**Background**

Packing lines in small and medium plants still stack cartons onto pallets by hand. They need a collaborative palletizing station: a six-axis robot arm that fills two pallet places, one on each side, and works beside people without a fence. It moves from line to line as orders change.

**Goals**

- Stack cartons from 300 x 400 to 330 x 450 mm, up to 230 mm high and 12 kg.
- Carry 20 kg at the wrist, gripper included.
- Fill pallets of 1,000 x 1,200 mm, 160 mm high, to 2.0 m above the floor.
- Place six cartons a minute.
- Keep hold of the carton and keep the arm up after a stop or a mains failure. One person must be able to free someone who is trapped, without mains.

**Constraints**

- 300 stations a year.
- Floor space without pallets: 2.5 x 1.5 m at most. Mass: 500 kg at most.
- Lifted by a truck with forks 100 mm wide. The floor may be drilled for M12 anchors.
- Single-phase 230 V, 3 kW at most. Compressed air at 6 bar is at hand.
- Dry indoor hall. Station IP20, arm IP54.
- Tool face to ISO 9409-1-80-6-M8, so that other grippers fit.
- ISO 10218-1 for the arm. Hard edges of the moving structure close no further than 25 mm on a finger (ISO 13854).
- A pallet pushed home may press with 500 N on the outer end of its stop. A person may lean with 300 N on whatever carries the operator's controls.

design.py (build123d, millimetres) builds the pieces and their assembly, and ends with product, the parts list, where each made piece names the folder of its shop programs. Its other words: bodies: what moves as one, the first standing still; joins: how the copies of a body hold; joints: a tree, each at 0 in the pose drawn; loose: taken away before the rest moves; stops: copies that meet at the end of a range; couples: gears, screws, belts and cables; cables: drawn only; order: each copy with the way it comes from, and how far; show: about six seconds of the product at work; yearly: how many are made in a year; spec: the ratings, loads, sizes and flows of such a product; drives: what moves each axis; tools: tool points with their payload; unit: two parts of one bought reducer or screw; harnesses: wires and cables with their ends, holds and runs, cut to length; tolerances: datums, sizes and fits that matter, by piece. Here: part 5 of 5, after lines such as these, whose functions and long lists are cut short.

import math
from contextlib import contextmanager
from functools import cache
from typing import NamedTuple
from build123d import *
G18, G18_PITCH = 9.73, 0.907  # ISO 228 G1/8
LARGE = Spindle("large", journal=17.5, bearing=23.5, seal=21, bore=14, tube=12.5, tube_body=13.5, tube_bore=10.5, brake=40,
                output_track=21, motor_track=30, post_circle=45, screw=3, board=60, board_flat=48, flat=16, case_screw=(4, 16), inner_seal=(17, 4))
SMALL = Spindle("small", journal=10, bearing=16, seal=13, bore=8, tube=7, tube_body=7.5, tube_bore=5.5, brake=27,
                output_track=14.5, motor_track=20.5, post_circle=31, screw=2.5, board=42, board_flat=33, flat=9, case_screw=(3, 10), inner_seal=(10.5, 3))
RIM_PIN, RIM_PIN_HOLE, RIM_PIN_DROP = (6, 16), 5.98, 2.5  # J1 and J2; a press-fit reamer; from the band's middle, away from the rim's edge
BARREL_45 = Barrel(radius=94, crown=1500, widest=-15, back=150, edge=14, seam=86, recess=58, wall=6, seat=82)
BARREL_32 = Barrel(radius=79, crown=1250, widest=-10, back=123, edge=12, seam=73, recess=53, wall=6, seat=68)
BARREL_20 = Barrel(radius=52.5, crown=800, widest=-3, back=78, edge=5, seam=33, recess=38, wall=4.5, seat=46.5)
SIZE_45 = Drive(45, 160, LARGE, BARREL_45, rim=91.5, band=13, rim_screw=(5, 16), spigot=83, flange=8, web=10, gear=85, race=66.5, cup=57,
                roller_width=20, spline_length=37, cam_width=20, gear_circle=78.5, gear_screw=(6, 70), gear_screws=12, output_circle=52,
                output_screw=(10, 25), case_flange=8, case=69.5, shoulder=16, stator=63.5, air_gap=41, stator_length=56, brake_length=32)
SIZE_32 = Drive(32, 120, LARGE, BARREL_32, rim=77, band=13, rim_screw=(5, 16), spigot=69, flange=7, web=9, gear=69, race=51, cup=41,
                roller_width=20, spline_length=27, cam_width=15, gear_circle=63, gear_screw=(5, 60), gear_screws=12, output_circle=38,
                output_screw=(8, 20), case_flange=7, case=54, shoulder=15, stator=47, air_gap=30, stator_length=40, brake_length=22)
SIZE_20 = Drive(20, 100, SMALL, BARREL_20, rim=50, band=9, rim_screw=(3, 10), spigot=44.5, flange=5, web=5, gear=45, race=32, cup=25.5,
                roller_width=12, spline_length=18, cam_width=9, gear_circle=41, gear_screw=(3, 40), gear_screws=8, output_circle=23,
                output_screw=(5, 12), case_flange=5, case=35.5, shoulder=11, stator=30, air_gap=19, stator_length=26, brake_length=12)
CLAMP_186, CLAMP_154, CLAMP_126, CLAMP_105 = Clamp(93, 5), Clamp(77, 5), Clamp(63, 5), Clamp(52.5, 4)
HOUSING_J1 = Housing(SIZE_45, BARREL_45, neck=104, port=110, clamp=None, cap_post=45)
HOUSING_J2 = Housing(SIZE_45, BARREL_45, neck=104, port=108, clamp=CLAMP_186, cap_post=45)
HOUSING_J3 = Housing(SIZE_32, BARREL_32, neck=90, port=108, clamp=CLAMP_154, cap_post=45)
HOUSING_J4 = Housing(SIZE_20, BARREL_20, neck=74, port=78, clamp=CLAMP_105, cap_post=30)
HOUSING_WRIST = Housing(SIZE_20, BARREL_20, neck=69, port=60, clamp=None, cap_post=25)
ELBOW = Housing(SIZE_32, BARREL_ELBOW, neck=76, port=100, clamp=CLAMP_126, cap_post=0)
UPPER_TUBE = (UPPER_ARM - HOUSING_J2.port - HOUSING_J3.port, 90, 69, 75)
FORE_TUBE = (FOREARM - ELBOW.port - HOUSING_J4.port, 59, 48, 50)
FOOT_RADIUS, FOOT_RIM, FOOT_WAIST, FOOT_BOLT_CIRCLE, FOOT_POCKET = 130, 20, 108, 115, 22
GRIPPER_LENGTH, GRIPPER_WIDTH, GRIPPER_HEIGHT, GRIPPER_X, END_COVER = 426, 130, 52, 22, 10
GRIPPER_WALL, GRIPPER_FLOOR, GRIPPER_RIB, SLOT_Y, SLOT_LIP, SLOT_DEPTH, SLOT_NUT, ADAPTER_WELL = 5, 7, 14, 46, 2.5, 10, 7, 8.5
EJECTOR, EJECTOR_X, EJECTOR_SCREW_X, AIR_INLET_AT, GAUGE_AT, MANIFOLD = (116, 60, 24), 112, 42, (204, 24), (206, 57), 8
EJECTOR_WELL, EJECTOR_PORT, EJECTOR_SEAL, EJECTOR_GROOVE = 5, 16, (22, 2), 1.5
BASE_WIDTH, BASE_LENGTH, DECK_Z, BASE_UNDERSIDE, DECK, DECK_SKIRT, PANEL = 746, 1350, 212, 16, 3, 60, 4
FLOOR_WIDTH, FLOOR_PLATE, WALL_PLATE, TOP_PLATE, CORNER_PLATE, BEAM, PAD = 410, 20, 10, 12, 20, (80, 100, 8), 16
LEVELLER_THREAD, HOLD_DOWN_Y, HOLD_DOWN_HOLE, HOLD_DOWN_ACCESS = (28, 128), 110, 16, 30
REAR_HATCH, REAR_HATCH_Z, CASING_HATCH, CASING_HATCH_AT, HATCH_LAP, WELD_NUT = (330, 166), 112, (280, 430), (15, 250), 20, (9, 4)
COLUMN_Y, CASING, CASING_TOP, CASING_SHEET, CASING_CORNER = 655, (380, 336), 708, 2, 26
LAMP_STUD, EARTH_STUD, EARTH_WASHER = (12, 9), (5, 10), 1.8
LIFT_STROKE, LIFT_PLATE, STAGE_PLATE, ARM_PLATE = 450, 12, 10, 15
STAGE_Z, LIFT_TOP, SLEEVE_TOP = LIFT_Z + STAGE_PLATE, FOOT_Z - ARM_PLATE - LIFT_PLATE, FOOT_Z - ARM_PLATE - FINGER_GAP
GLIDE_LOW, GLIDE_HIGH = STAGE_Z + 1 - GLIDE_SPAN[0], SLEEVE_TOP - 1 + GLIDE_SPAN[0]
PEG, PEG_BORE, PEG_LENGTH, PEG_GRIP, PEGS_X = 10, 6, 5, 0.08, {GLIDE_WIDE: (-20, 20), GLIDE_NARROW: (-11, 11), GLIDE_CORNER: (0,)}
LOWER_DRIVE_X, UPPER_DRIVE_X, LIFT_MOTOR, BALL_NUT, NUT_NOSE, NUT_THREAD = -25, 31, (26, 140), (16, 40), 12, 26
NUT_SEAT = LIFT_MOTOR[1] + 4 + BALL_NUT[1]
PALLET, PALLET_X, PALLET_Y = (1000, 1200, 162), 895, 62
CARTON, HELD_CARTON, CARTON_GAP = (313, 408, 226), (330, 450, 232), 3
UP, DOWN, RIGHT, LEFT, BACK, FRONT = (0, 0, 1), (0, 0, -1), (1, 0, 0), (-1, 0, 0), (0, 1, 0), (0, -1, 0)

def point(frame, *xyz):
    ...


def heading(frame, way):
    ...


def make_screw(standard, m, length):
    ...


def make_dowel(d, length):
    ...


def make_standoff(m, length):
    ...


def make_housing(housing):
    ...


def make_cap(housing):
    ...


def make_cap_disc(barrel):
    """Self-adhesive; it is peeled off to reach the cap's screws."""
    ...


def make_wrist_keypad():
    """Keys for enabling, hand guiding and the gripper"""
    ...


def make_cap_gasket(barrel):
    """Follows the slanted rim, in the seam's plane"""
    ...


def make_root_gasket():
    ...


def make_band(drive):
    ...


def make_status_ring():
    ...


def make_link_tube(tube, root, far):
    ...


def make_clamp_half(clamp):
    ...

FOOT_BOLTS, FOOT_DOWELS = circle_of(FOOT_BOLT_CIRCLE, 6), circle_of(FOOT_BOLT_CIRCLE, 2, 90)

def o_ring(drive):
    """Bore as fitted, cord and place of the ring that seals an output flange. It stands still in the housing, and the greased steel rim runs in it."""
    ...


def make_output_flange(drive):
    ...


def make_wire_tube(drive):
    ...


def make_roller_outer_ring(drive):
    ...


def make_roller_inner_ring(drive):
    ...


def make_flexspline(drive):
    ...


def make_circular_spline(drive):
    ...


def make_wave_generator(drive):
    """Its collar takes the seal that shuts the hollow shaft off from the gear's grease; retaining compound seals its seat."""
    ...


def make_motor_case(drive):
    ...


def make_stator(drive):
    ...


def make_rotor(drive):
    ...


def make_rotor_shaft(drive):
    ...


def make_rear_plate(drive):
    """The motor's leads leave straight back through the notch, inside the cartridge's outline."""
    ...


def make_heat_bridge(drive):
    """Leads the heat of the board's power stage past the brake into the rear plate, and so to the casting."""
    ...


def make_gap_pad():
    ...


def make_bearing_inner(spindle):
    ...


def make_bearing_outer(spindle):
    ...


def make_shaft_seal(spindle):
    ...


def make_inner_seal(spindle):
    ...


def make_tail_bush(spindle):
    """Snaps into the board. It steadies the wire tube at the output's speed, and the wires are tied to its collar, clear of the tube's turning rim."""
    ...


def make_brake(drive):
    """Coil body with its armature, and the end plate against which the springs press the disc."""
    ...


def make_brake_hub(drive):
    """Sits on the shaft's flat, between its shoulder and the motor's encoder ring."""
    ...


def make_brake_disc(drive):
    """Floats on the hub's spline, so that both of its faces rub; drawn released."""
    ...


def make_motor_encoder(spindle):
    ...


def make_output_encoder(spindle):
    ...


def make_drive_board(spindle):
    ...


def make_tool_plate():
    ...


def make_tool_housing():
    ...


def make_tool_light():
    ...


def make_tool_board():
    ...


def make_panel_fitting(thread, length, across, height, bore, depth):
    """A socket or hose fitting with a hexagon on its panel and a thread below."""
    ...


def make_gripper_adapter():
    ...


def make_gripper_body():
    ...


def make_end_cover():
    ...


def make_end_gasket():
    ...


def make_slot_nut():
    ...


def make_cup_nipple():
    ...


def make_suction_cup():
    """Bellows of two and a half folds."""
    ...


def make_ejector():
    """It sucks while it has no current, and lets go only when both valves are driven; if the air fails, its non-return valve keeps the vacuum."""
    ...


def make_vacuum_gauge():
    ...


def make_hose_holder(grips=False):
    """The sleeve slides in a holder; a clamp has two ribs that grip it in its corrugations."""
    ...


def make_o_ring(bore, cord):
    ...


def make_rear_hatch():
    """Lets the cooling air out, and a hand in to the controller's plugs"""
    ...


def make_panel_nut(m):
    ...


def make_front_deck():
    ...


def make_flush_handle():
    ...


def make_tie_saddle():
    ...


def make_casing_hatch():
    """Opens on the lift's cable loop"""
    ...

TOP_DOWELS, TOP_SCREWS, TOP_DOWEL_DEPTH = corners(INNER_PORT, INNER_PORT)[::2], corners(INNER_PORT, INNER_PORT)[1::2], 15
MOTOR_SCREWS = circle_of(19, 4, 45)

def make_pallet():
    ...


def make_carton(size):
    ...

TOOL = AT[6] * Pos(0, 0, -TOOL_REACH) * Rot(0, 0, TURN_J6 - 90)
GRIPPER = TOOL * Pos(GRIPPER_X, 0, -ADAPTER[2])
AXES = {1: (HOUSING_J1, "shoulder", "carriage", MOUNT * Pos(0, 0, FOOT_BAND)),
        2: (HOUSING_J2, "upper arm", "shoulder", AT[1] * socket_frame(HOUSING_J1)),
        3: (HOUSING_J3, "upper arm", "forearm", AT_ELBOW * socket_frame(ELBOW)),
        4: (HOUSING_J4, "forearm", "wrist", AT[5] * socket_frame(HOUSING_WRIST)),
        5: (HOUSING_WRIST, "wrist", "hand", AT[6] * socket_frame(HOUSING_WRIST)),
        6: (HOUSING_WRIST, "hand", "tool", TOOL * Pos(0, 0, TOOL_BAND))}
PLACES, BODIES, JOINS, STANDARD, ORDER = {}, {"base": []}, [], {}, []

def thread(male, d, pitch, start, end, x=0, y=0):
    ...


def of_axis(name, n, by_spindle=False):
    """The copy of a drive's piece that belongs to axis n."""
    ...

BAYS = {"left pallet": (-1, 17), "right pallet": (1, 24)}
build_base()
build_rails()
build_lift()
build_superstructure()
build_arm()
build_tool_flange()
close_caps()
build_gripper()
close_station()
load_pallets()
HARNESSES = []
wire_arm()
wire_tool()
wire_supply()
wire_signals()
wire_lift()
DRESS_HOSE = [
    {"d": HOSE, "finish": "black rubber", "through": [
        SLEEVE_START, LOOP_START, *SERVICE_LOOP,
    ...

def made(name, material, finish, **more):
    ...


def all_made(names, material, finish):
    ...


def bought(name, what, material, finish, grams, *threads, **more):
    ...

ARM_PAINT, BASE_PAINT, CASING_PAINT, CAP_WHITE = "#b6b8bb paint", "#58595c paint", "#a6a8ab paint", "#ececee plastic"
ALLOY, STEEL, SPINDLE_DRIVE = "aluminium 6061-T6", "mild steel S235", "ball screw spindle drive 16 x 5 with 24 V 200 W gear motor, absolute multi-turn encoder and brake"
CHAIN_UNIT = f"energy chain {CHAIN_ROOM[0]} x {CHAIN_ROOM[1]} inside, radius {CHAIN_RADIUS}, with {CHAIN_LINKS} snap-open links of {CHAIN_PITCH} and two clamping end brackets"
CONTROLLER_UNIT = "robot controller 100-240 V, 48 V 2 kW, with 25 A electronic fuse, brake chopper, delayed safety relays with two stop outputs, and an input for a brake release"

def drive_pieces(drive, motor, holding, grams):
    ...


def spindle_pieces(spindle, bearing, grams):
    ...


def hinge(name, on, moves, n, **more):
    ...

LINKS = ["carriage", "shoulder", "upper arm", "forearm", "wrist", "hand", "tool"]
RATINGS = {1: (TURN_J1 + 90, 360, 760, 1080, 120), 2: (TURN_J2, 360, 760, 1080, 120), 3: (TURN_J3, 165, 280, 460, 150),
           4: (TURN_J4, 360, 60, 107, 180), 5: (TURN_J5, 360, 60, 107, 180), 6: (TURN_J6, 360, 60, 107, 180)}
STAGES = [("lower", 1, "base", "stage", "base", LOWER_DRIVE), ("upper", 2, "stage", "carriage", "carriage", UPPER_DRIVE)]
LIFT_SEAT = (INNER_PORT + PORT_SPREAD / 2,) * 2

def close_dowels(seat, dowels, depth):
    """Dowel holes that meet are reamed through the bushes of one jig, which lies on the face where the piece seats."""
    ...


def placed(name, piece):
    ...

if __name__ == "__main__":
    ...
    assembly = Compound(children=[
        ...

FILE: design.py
        *placed("Gap pad", make_gap_pad()),  # Gap pad
        *placed("O-ring 45", make_o_ring(*o_ring(SIZE_45)[:2])),  # O-ring 45
        *placed("Output encoder ring large", make_output_encoder(LARGE)),  # Output encoder ring large
        *placed("Drive board large", make_drive_board(LARGE)),  # Drive board large
        *placed("Standoff M3x45", make_standoff(3, 45)),  # Standoff M3x45
        *placed("Cap stay M3x45", make_standoff(3, 45)),  # Cap stay M3x45
        *placed("Countersunk screw M5x16", make_screw("ISO10642", 5, 16)),  # Countersunk screw M5x16
        *placed("Rim pin", make_dowel(*RIM_PIN)),  # Rim pin
        *placed("Band 45", make_band(SIZE_45)),  # Band 45
        *placed("Upper arm housing", make_housing(HOUSING_J2)),  # Upper arm housing
        *placed("Upper arm tube", make_link_tube(UPPER_TUBE, CLAMP_186, CLAMP_154)),  # Upper arm tube
        *placed("Tie saddle", make_tie_saddle()),  # Tie saddle
        *placed("Dowel 4x10", make_dowel(4, 10)),  # Dowel 4x10
        *placed("Clamp half 186", make_clamp_half(CLAMP_186)),  # Clamp half 186
        *placed("Cap screw M5x16", make_screw("ISO4762", 5, 16)),  # Cap screw M5x16
        *placed("Hose holder", make_hose_holder()),  # Hose holder
        *placed("Hose clamp", make_hose_holder(True)),  # Hose clamp
        *placed("Cap screw M6x16", make_screw("ISO4762", 6, 16)),  # Cap screw M6x16
        *placed("Elbow housing", make_housing(HOUSING_J3)),  # Elbow housing
        *placed("Motor case 32", make_motor_case(SIZE_32)),  # Motor case 32
        *placed("Stator 32", make_stator(SIZE_32)),  # Stator 32
        *placed("Rotor shaft 32", make_rotor_shaft(SIZE_32)),  # Rotor shaft 32
        *placed("Rotor 32", make_rotor(SIZE_32)),  # Rotor 32
        *placed("Rear plate 32", make_rear_plate(SIZE_32)),  # Rear plate 32
        *placed("Brake 32", make_brake(SIZE_32)),  # Brake 32
        *placed("Brake hub 32", make_brake_hub(SIZE_32)),  # Brake hub 32
        *placed("Brake disc 32", make_brake_disc(SIZE_32)),  # Brake disc 32
        *placed("Cap screw M3x30", make_screw("ISO4762", 3, 30)),  # Cap screw M3x30
        *placed("Standoff M3x20", make_standoff(3, 20)),  # Standoff M3x20
        *placed("Standoff M3x30", make_standoff(3, 30)),  # Standoff M3x30
        *placed("Wave generator 32", make_wave_generator(SIZE_32)),  # Wave generator 32
        *placed("Flexspline 32", make_flexspline(SIZE_32)),  # Flexspline 32
        *placed("Circular spline 32", make_circular_spline(SIZE_32)),  # Circular spline 32
        *placed("Roller bearing outer ring 32", make_roller_outer_ring(SIZE_32)),  # Roller bearing outer ring 32
        *placed("Roller bearing inner ring 32", make_roller_inner_ring(SIZE_32)),  # Roller bearing inner ring 32
        *placed("Cap screw M5x60", make_screw("ISO4762", 5, 60)),  # Cap screw M5x60
        *placed("Output flange 32", make_output_flange(SIZE_32)),  # Output flange 32
        *placed("Wire tube 32", make_wire_tube(SIZE_32)),  # Wire tube 32
        *placed("Heat bridge 32", make_heat_bridge(SIZE_32)),  # Heat bridge 32
        *placed("O-ring 32", make_o_ring(*o_ring(SIZE_32)[:2])),  # O-ring 32
        *placed("Cap screw M8x20", make_screw("ISO4762", 8, 20)),  # Cap screw M8x20
        *placed("Clamp half 154", make_clamp_half(CLAMP_154)),  # Clamp half 154
        *placed("Forearm root", make_housing(ELBOW)),  # Forearm root
        *placed("Band 32", make_band(SIZE_32)),  # Band 32
        *placed("Forearm tube", make_link_tube(FORE_TUBE, CLAMP_126, CLAMP_105)),  # Forearm tube
        *placed("Clamp half 126", make_clamp_half(CLAMP_126)),  # Clamp half 126
        *placed("Forearm housing", make_housing(HOUSING_J4)),  # Forearm housing
        *placed("Motor case 20", make_motor_case(SIZE_20)),  # Motor case 20
        *placed("Stator 20", make_stator(SIZE_20)),  # Stator 20
        *placed("Shaft seal small", make_shaft_seal(SMALL)),  # Shaft seal small
        *placed("Inner seal small", make_inner_seal(SMALL)),  # Inner seal small
        *placed("Rotor shaft 20", make_rotor_shaft(SIZE_20)),  # Rotor shaft 20
        *placed("Rotor 20", make_rotor(SIZE_20)),  # Rotor 20
        *placed("Tail bush small", make_tail_bush(SMALL)),  # Tail bush small
        *placed("Bearing inner ring small", make_bearing_inner(SMALL)),  # Bearing inner ring small
        *placed("Bearing outer ring small", make_bearing_outer(SMALL)),  # Bearing outer ring small
        *placed("Rear plate 20", make_rear_plate(SIZE_20)),  # Rear plate 20
        *placed("Cap screw M2.5x16", make_screw("ISO4762", 2.5, 16)),  # Cap screw M2.5x16
        *placed("Brake 20", make_brake(SIZE_20)),  # Brake 20
        *placed("Brake hub 20", make_brake_hub(SIZE_20)),  # Brake hub 20
        *placed("Brake disc 20", make_brake_disc(SIZE_20)),  # Brake disc 20
        *placed("Cap screw M2.5x20", make_screw("ISO4762", 2.5, 20)),  # Cap screw M2.5x20
        *placed("Motor encoder ring small", make_motor_encoder(SMALL)),  # Motor encoder ring small
        *placed("Standoff M2.5x12", make_standoff(2.5, 12)),  # Standoff M2.5x12
        *placed("Standoff M2.5x20", make_standoff(2.5, 20)),  # Standoff M2.5x20
        *placed("Wave generator 20", make_wave_generator(SIZE_20)),  # Wave generator 20
        *placed("Flexspline 20", make_flexspline(SIZE_20)),  # Flexspline 20
        *placed("Circular spline 20", make_circular_spline(SIZE_20)),  # Circular spline 20
        *placed("Roller bearing outer ring 20", make_roller_outer_ring(SIZE_20)),  # Roller bearing outer ring 20
        *placed("Roller bearing inner ring 20", make_roller_inner_ring(SIZE_20)),  # Roller bearing inner ring 20
        *placed("Output flange 20", make_output_flange(SIZE_20)),  # Output flange 20
        *placed("Wire tube 20", make_wire_tube(SIZE_20)),  # Wire tube 20
        *placed("Panel nut M14", make_panel_nut(14)),  # Panel nut M14
        *placed("O-ring 20", make_o_ring(*o_ring(SIZE_20)[:2])),  # O-ring 20
        *placed("Cap screw M5x12", make_screw("ISO4762", 5, 12)),  # Cap screw M5x12
        *placed("Output encoder ring small", make_output_encoder(SMALL)),  # Output encoder ring small
        *placed("Drive board small", make_drive_board(SMALL)),  # Drive board small
        *placed("Cap stay M2.5x30", make_standoff(2.5, 30)),  # Cap stay M2.5x30
        *placed("Clamp half 105", make_clamp_half(CLAMP_105)),  # Clamp half 105
        *placed("Cap screw M4x16", make_screw("ISO4762", 4, 16)),  # Cap screw M4x16
        *placed("Wrist housing", make_housing(HOUSING_WRIST)),  # Wrist housing
        *placed("Cap stay M2.5x25", make_standoff(2.5, 25)),  # Cap stay M2.5x25
        *placed("Countersunk screw M3x10", make_screw("ISO10642", 3, 10)),  # Countersunk screw M3x10
        *placed("Band 20", make_band(SIZE_20)),  # Band 20
        *placed("Tool housing", make_tool_housing()),  # Tool housing
        *placed("Tool socket", make_panel_fitting(10, 8, 12, 6, 6, 5)),  # Tool socket
        *placed("Tool plate", make_tool_plate()),  # Tool plate
        *placed("Tool light", make_tool_light()),  # Tool light
        *placed("Standoff M2.5x5", make_standoff(2.5, 5)),  # Standoff M2.5x5
        *placed("Tool board", make_tool_board()),  # Tool board
        *placed("Cap screw M2.5x5", make_screw("ISO4762", 2.5, 5)),  # Cap screw M2.5x5
        *placed("Countersunk screw M3x30", make_screw("ISO10642", 3, 30)),  # Countersunk screw M3x30
        *placed("Cap gasket 45", make_cap_gasket(BARREL_45)),  # Cap gasket 45
        *placed("Status cap", make_cap(HOUSING_J1)),  # Status cap
        *placed("Status light", make_status_ring()),  # Status light
        *placed("Cap screw M3x8", make_screw("ISO4762", 3, 8)),  # Cap screw M3x8
        *placed("Cap disc 45", make_cap_disc(BARREL_45)),  # Cap disc 45
        *placed("Cap 45", make_cap(HOUSING_J2)),  # Cap 45
        *placed("Cap gasket 32", make_cap_gasket(BARREL_32)),  # Cap gasket 32
        *placed("Cap 32", make_cap(HOUSING_J3)),  # Cap 32
        *placed("Cap disc 32", make_cap_disc(BARREL_32)),  # Cap disc 32
        *placed("Cap gasket 20", make_cap_gasket(BARREL_20)),  # Cap gasket 20
        *placed("Cap 20", make_cap(HOUSING_WRIST)),  # Cap 20
        *placed("Cap screw M2.5x8", make_screw("ISO4762", 2.5, 8)),  # Cap screw M2.5x8
        *placed("Cap disc 20", make_cap_disc(BARREL_20)),  # Cap disc 20
        *placed("Wrist keypad", make_wrist_keypad()),  # Wrist keypad
        *placed("Root gasket", make_root_gasket()),  # Root gasket
        *placed("Root cap", make_cap(ELBOW)),  # Root cap
        *placed("Dowel 8x16", make_dowel(8, 16)),  # Dowel 8x16
        *placed("Gripper adapter", make_gripper_adapter()),  # Gripper adapter
        *placed("Gripper body", make_gripper_body()),  # Gripper body
        *placed("Slot nut", make_slot_nut()),  # Slot nut
        *placed("End gasket", make_end_gasket()),  # End gasket
        *placed("End cover", make_end_cover()),  # End cover
        *placed("Countersunk screw M4x20", make_screw("ISO10642", 4, 20)),  # Countersunk screw M4x20
        *placed("Ejector O-ring", make_o_ring(*EJECTOR_SEAL)),  # Ejector O-ring
        *placed("Ejector", make_ejector()),  # Ejector
        *placed("Cap screw M4x25", make_screw("ISO4762", 4, 25)),  # Cap screw M4x25
        *placed("Vacuum gauge", make_vacuum_gauge()),  # Vacuum gauge
        *placed("Cup nipple", make_cup_nipple()),  # Cup nipple
        *placed("Suction cup", make_suction_cup()),  # Suction cup
        *placed("Casing hatch", make_casing_hatch()),  # Casing hatch
        *placed("Rear hatch", make_rear_hatch()),  # Rear hatch
        *placed("Button screw M4x6", make_screw("ISO7380", 4, 6)),  # Button screw M4x6
        *placed("Front deck", make_front_deck()),  # Front deck
        *placed("Flush handle", make_flush_handle()),  # Flush handle
        *placed("Pallet", make_pallet()),  # Pallet
        *placed("Carton", make_carton(CARTON)),  # Carton
        *placed("Held carton", make_carton(HELD_CARTON)),  # Held carton
    ])

product = {
    "name": "Collaborative palletizing station, 20 kg",
    "yearly": 300,

    "pieces": {
        **all_made(["Floor plate", "Top plate", "Side wall", "Bulkhead", "Outrigger", "Left beam", "Right beam", "Foot pad", "Corner plate", "Front panel", "Rear panel",
                    "Socket tray", "Tray lid", "Front deck", "Rear deck", "Left rail", "Right rail", "Rail rib", "Rail flange", "Rail end", "Sensor tab",
                    "Rear hatch", "Post", "Post foot", "Post head"], STEEL, BASE_PAINT),
        **all_made(["Casing", "Casing back", "Casing top", "Casing tab", "Casing hatch", "Controller spacer"], STEEL, CASING_PAINT),
        **all_made(["Lift base", "Stage plate", "Lift top", "Arm plate"], STEEL, "zinc steel"),
        **all_made(["Loop anchor", "Loop bracket"], STEEL, "black paint"),
        **all_made(["Outer tube", "Middle tube", "Inner tube", "Gripper body"], "aluminium 6063-T6", "aluminium"),
        **all_made(["Nut bell", "Nut post", "Tool housing", "Tool plate", "Gripper adapter"], ALLOY, "aluminium"),
        **all_made(["Arm foot", "Shoulder housing", "Upper arm housing", "Elbow housing", "Forearm root", "Upper arm tube"], "aluminium A356", ARM_PAINT),
        **all_made(["Forearm tube", "Forearm housing", "Wrist housing"], "aluminium A356", "#e2e3e5 paint"),
        **all_made(["Clamp half 186", "Clamp half 154", "Clamp half 126", "Clamp half 105"], "stainless steel 304", "stainless steel"),
        **all_made(["Status cap", "Cap 45", "Cap 32", "Root cap"], "ABS", CAP_WHITE),
        **made("Cap 20", "ABS", "#b9bbbe plastic"),
        **made("Root gasket", "foam", "#b4b6b9 rubber"),
        **all_made([f"Glide pad {width}" for width in PEGS_X], "acetal (POM)", "white plastic"),
        **all_made([f"Glide shim {width}" for width in PEGS_X], "PET", "white plastic"),
        **made("Lift collar", "foam", "#d6d8db rubber"),
        **made("End cover", ALLOY, "#7cc0e4 paint"),
        **made("End gasket", "rubber NBR", "black rubber"),
        **made("Tool board", "FR4", "green"),
        **drive_pieces(SIZE_45, "127, 48 V 1.5 kW, 6.5 N m", 10, (1150, 1900, 1900, 220, 900, 2200, 950, 790, 40, 60)),
        **drive_pieces(SIZE_32, "94, 48 V 900 W, 3.2 N m", 5, (800, 1000, 1100, 110, 330, 950, 350, 520, 40, 40)),
        **drive_pieces(SIZE_20, "60, 48 V 250 W, 0.8 N m", 1, (220, 230, 350, 35, 90, 260, 85, 130, 15, 10)),
        **bought("Gap pad", "thermal pad 30 x 20 x 1, 5 W/mK, self-adhesive", "silicone", "grey rubber", 2),
        **bought("Rim pin", "hardened dowel pin with extraction thread, ISO 8735, {} m6 x {}".format(*RIM_PIN), "steel", "steel", 3),
        **spindle_pieces(LARGE, "ball bearing 6807, 35 x 47 x 7", (10, 55, 16)),
        **spindle_pieces(SMALL, "BEARING 6804", (6, 30, 8)),
        **bought("Lift motor", SPINDLE_DRIVE, "steel", "black paint", 1600, *[thread(False, 5, 0.8, 0, 12, x, y) for x, y in MOTOR_SCREWS]),
        **bought("Ball screw", SPINDLE_DRIVE, "steel", "steel", 760),
        **bought("Ball nut", SPINDLE_DRIVE, "steel", "steel", 210, thread(True, NUT_THREAD, 1.5, NUT_SEAT, NUT_SEAT + NUT_NOSE)),
        **bought("Energy chain fixed", CHAIN_UNIT, "PA6", "black plastic", 290), **bought("Energy chain moving", CHAIN_UNIT, "PA6", "black plastic", 180),
        **bought("Levelling foot", "levelling foot M16 x 100, swivelling pad 68", "steel", "blackened steel", 540, thread(True, 16, 2, *LEVELLER_THREAD)),
        "Lock nut": {"bought": "ISO4032 M16"},
        "Earth screw": {"bought": "ISO4762 M5x10"},
        "Earth nut": {"bought": "ISO4032 M5"},
        **bought("Deck earth stud", "weld stud M5 x 10", "steel", "copper", 2, thread(True, 5, 0.8, 0, EARTH_STUD[1])),
        **bought("Weld nut", "hexagon weld nut M5", "steel", "steel", 2, thread(False, 5, 0.8, 0, WELD_NUT[1])),
        **bought("Earth lock washer", "serrated lock washer for M5", "steel", "zinc steel", 0.5),
        **bought("Grommet", "push-in grommet for a 14 mm hole", "rubber EPDM", "black rubber", 1),
        **bought("Edge strip", "self-adhesive rubber edge strip, L-shaped, 0.9 m", "rubber EPDM", "black rubber", 32),
        **bought("Filter fan", "filter fan 92, 24 V 3 W", "ABS V0", "#5c5e61 plastic", 220),
        **bought("Air inlet", "bulkhead push-in fitting M20 for 10 mm tube", "brass", "chrome", 70, thread(True, 20, 1.5, 0, -16)),
        **bought("Cable gland", "cable gland M20 for 10 mm", "PA6", "black plastic", 12, thread(True, 20, 1.5, 0, -WALL_PLATE)),
        **bought("Sensor gland", "cable gland M12 for 4 mm", "PA6", "black plastic", 4, thread(True, 12, 1.5, 0, -WALL_PLATE)),
        **bought("Tie mount", "stick-on cable tie mount 20 x 20", "PA6", "black plastic", 1),
        **bought("Tie saddle", "cable tie saddle 16 x 6, for bonding", "PA6", "black plastic", 0.5),
        **bought("Line socket", "snap-in signal socket, 2 poles", "PA6 V0", "#77797c plastic", 10),
        **bought("Network socket", "snap-in RJ45 coupler", "PA6 V0", "white plastic", 8),
        **bought("Isolator", "snap-in rotary mains switch, 2 poles, 250 V 20 A, tabs for fully insulated receptacles", "PA6 V0", "#77797c plastic", 60),
        **bought("Top hat rail", "top hat rail EN 60715 35 x 7.5", "steel", "zinc steel", 130),
        **bought("Breaker", "circuit breaker, 2 poles, C16", "PA6 V0", "white plastic", 240),
        **bought("Mains terminals", "feed-through terminals PE, L, N, PE, 24 A, PE bonded to the rail", "PA6 V0", "grey plastic", 50),
        **bought("Switched terminals", "feed-through terminals L, N, PE twice, 24 A, like poles bridged, PE bonded to the rail", "PA6 V0", "grey plastic", 75),
        **bought("Power supply", "rail power supply 100-240 V to 24 V 20 A", "aluminium", "aluminium", 1000),
        **bought("Lift controller", "two-axis motor controller 24 V 2 x 10 A with brake outputs, two-channel safe torque off (PL d) and CAN in and out", "PA6 V0", "dark grey plastic", 450),
        **bought("Field module", "fused field I/O module 24 V, 16 channels, CAN, supply terminals for 2.5 mm2", "PA6 V0", "grey plastic", 250),
        **bought("Flush handle", "snap-in flush pull 112 x 50", "PA6", "#8d8f92 plastic", 25),
        **bought("Deck shim", "slotted shim for M5, from a set of 0.5 to 4 mm", "steel", "zinc steel", 6),
        **bought("Deck plug", "blanking plug for a 30 mm hole", "rubber EPDM", "#58595c rubber", 3),
        **bought("Controller", CONTROLLER_UNIT, "steel", "white paint", 14800),
        **bought("Controller switch", CONTROLLER_UNIT, "PA6 V0", "black plastic", 60),
        **bought("Pendant socket", CONTROLLER_UNIT, "PA6 V0", "black plastic", 40),
        **bought("Controller terminals", CONTROLLER_UNIT, "PA6 V0", "black plastic", 100),
        **bought("Brake release", "brake release unit: sealed lead battery 12 V 1.2 Ah, charger, fused 48 V 1 A output, CAN, axis selector and guarded button", "ABS V0", "dark grey plastic", 1100),
        **bought("Pallet sensor", "photoelectric sensor 24 V with M12 nose", "PBT-GF30", "black plastic", 30, thread(True, 12, 1, 0, -14)),
        **bought("Signal lamp", "LED signal lamp 24 V 2 W", "PC", "#e0d23c plastic", 70, thread(True, LAMP_STUD[0], 1, 0, -LAMP_STUD[1])),
        **bought("Reset button", "push button 16 mm, 24 V", "PA6", "black plastic", 15, thread(True, 16, 1, 0, -14)),
        **bought("Emergency stop", "emergency stop button 16 mm, two break contacts", "PA6", "red plastic", 25, thread(True, 16, 1, 0, -14)),
        **bought("Tube plug", "ribbed tube plug 50 x 40", "LDPE", "#58595c plastic", 8),
        **bought("Arm socket", "M23 panel socket, 8 poles: 1 to 6 for 20 A, 7 and 8 for signals, one numbered lead to each", "brass", "chrome", 90, thread(True, 20, 1.5, 0, -14)),
        **bought("Tool socket", "M8 panel socket, 8 poles, with leads", "brass", "chrome", 8, thread(True, 10, 1, 0, -8)),
        **bought("Status light", "LED light ring 173, 12 V 1 W", "PC", "#6fd3ee plastic", 35),
        **bought("Wrist keypad", "membrane keypad 75, three keys, with leads", "PC", "#d9dadc plastic", 6),
        **bought("Tool light", "LED light ring 99, 24 V 1 W", "PC", "#6fd3ee plastic", 9),
        **bought("Slot nut", "T-slot nut M6", "steel", "zinc steel", 8, thread(False, 6, 1, 0, -SLOT_NUT)),
        **bought("Cup nipple", "suction cup nipple G1/8 with sealing ring and self-closing valve", "aluminium", "black paint", 6, thread(True, G18, G18_PITCH, 0, 6)),
        **bought("Suction cup", "bellows suction cup 40, 2.5 folds", "rubber NBR", "#1f6b3c rubber", 14),
        **bought("Ejector", "multistage ejector 6 bar, 24 V: normally open suction valve, normally closed blow-off valve, non-return valve, vacuum switch", "aluminium", "aluminium", 380,
                 thread(False, G18, G18_PITCH, MANIFOLD, MANIFOLD - 6.5, *GAUGE_AT)),
        "Ejector O-ring": {"bought": "ORING {}x{}".format(*EJECTOR_SEAL), "material": "rubber NBR"},
        **bought("Vacuum gauge", "vacuum gauge 40, G1/8 with sealing ring", "steel", "white paint", 70, thread(True, G18, G18_PITCH, 0, -5)),
        **bought("Hose holder", "conduit holder for 38 mm hose", "PA6", "black plastic", 120),
        **bought("Hose clamp", "conduit holder for 38 mm hose, with strain relief ribs", "PA6", "black plastic", 120),
        **bought("Pallet", "pallet 1200 x 1000", "pine", "#ead7b7 paint", 25000, prop=True),
        **bought("Carton", "filled carton", "card", "#b5a78f paint", 10000, prop=True),
        **bought("Held carton", "filled carton, large", "card", "#b5a78f paint", 12000, prop=True),
        **STANDARD,
    },
    "bodies": BODIES,
    "joins": JOINS,
    "joints": [
        *[{"name": f"{name} lift", "type": "slide", "on": on, "moves": moves, "at": [0, COLUMN_Y, GLIDE_HIGH], "axis": UP, "range": [0, LIFT_STROKE]}
          for name, _, on, moves, _, _ in STAGES],
        *[{"name": f"{name} screw", "type": "hinge", "on": case, "moves": f"{name} screw", "at": point(place, 0, 0, LIFT_MOTOR[1]), "axis": heading(place, UP)}
          for name, _, _, _, case, place in STAGES],
        # The bare arm's travel; the controller keeps the links off each other and off the station, and within what the air hose allows.
        *[hinge(f"J{n}", LINKS[n - 1], LINKS[n], n, range=[-travel - angle, travel - angle]) for n, (angle, travel, *_) in RATINGS.items()],
        *[hinge(f"J{n} rotor", AXES[n][1], f"J{n} rotor", n) for n in AXES],
        *[{"name": name, "type": "slide", "on": "base", "moves": name, "at": [side * PALLET_X, PALLET_Y, 0], "axis": BACK, "range": [0, BASE_LENGTH], "loose": True}
          for name, (side, _) in BAYS.items()],
    ],
    "stops": [
        {"joint": "lower lift", "at": 0, "between": ["Stage plate-1", "Lift base-1"]},
        {"joint": "upper lift", "at": 0, "between": ["Inner tube-1", "Stage plate-1"]},
        *[{"joint": f"{name} lift", "at": LIFT_STROKE, "between": [f"Ball nut-{k}", f"Ball screw-{k}"]} for name, k, *_ in STAGES],
    ],
    "couples": [
        *[{"follows": f"{name} screw", "drive": f"{name} lift", "ratio": -360 / 5, "between": [f"Ball screw-{k}", f"Ball nut-{k}"], "unit": True} for name, k, *_ in STAGES],
        *[{"follows": f"J{n} rotor", "drive": f"J{n}", "ratio": AXES[n][0].drive.ratio * (1 if n < 3 else -1),
           "between": [of_axis("Wave generator", n), of_axis("Flexspline", n)], "unit": True} for n in AXES],
    ],
    "drives": [
        # A spindle gives 3600 N at 10 A. At full stroke, with the arm stretched, the pads bear 10 kN: the weight takes 1200 N and their friction of 0.12 as much again,
        # and it would stall at 0.24. Above 8 A the controller slows the lift, to keep within its supply.
        *[{"joint": f"{name} lift", "by": [f"Lift motor-{k}", f"Ball screw-{k}"], "rated": 1500, "peak": 2200, "speed": 40, "brake": True} for name, k, *_ in STAGES],
        *[{"joint": f"J{n}", "by": [of_axis("Stator", n), of_axis("Rotor", n)], "rated": rated, "peak": peak, "speed": speed, "brake": True}
          for n, (_, _, rated, peak, speed) in RATINGS.items()],
    ],
    "tools": [{"on": "Tool plate-1", "at": point(TOOL, 0, 0, 0), "payload_kg": 20}],
    "tolerances": {"Inner tube": close_dowels((*LIFT_SEAT, LIFT_TOP), TOP_DOWELS, -TOP_DOWEL_DEPTH / 2),
                   "Lift top": close_dowels((*LIFT_SEAT, 0), TOP_DOWELS, LIFT_PLATE / 2),
                   "Arm plate": close_dowels((*LIFT_SEAT, 0), [*TOP_DOWELS, *FOOT_DOWELS], ARM_PLATE / 2),
                   "Arm foot": close_dowels((0, FOOT_RADIUS - 5, 0), FOOT_DOWELS, 5),
                   "together": [["Arm foot", "Output flange 45"], ["Shoulder housing", "Output flange 45"]]},
    "harnesses": HARNESSES,
    # Mains, 230 V 13 A: cord, mains terminals, isolator, C16 breaker and switched terminals, then the controller and the power supply; the frame and each deck have an earth lead.
    # 48 V from the controller, 25 A and 42 A for 2 s behind its electronic fuse: arm cable, arm socket, then from board to board to J3. The controller shares this power
    # among the axes. A 15 A fuse on J3's board feeds J4 to J6 and the tool board; each board's converter and brake have a 1 A fuse each. The twisted CAN pair runs beside it.
    # Each joint's board drives its motor (30, 18 or 4.5 A; 43, 30 or 8 A peak; J1 and J2 weaken their field above 2200 rpm) and its 48 V brake. One processor reads the
    # motor's ring; a second reads the output's, checks the first, and cuts the gate and brake drivers. The turn count is stored as the supply falls; the brakes keep it true.
    # 24 V 20 A from the power supply: lift controller (each lift motor, brake and absolute encoder by one cable) and field module (pallet sensors, line sockets, fan).
    # 24 V 2 A from the tool board: both tool sockets, the ejector's valves and vacuum switch, the light ring. 12 V from the first board: status light.
    # The post's cable takes the two stop channels, reset and lamp to the controller. It ramps the axes down (stop category 1), then its safety relays cut the 48 V and both
    # STO inputs of the lift controller. The air stays on, and the ejector sucks without current: a stop or a mains failure leaves the carton on the gripper.
    # 48 V 1 A from the brake release's battery frees a trapped person (ISO 10218-1): the dropped safety relays join it to the arm cable, with or without mains. It runs the
    # boards and one brake. A press lifts the chosen axis's brake for 10 s; J2 and J3 short their phases meanwhile, and so sink by 3 degrees a second at most.
    "cables": DRESS_HOSE,
    "order": ORDER,
    "show": [
        {"move": {"lower lift": 230, "upper lift": 230, "J2": -8, "J3": -6, "J5": 14}, "seconds": 2},
        {"move": {"J1": -70, "J2": 6, "J3": 22, "J5": -28, "J6": 70}, "seconds": 1.5},
        {"move": {"lower lift": 0, "upper lift": 0, "J2": 14, "J3": 28, "J5": -42}, "seconds": 2},
        {"move": {"J1": 0, "J2": 0, "J3": 0, "J4": 40, "J5": 0, "J6": -40}, "seconds": 1.5},
        {"move": {"J4": 0, "J6": 0}, "seconds": 0.7},
    ],
    # Station 350 kg, arm 70 kg, and an estimated 5 kg of gripper
    "spec": {"grams": 425000, "volts": 230, "watts": 3000, "ip": 20,
             "loads": [{"on": "Tool plate-1", "newtons": 200, "way": DOWN}, {"on": "Rail end-2", "newtons": 500, "way": FRONT}, {"on": "Post head-1", "newtons": 300, "way": FRONT}],
             # From the cups to the ejector; 0.8 bar below the room's pressure, not above it
             "flows": [{"of": "air", "bar": 0.8, "in": point(GRIPPER, 0, 0, -GRIPPER_HEIGHT - 10), "out": point(GRIPPER, EJECTOR_X, 0, 5), "bore": 3.5}]},
}
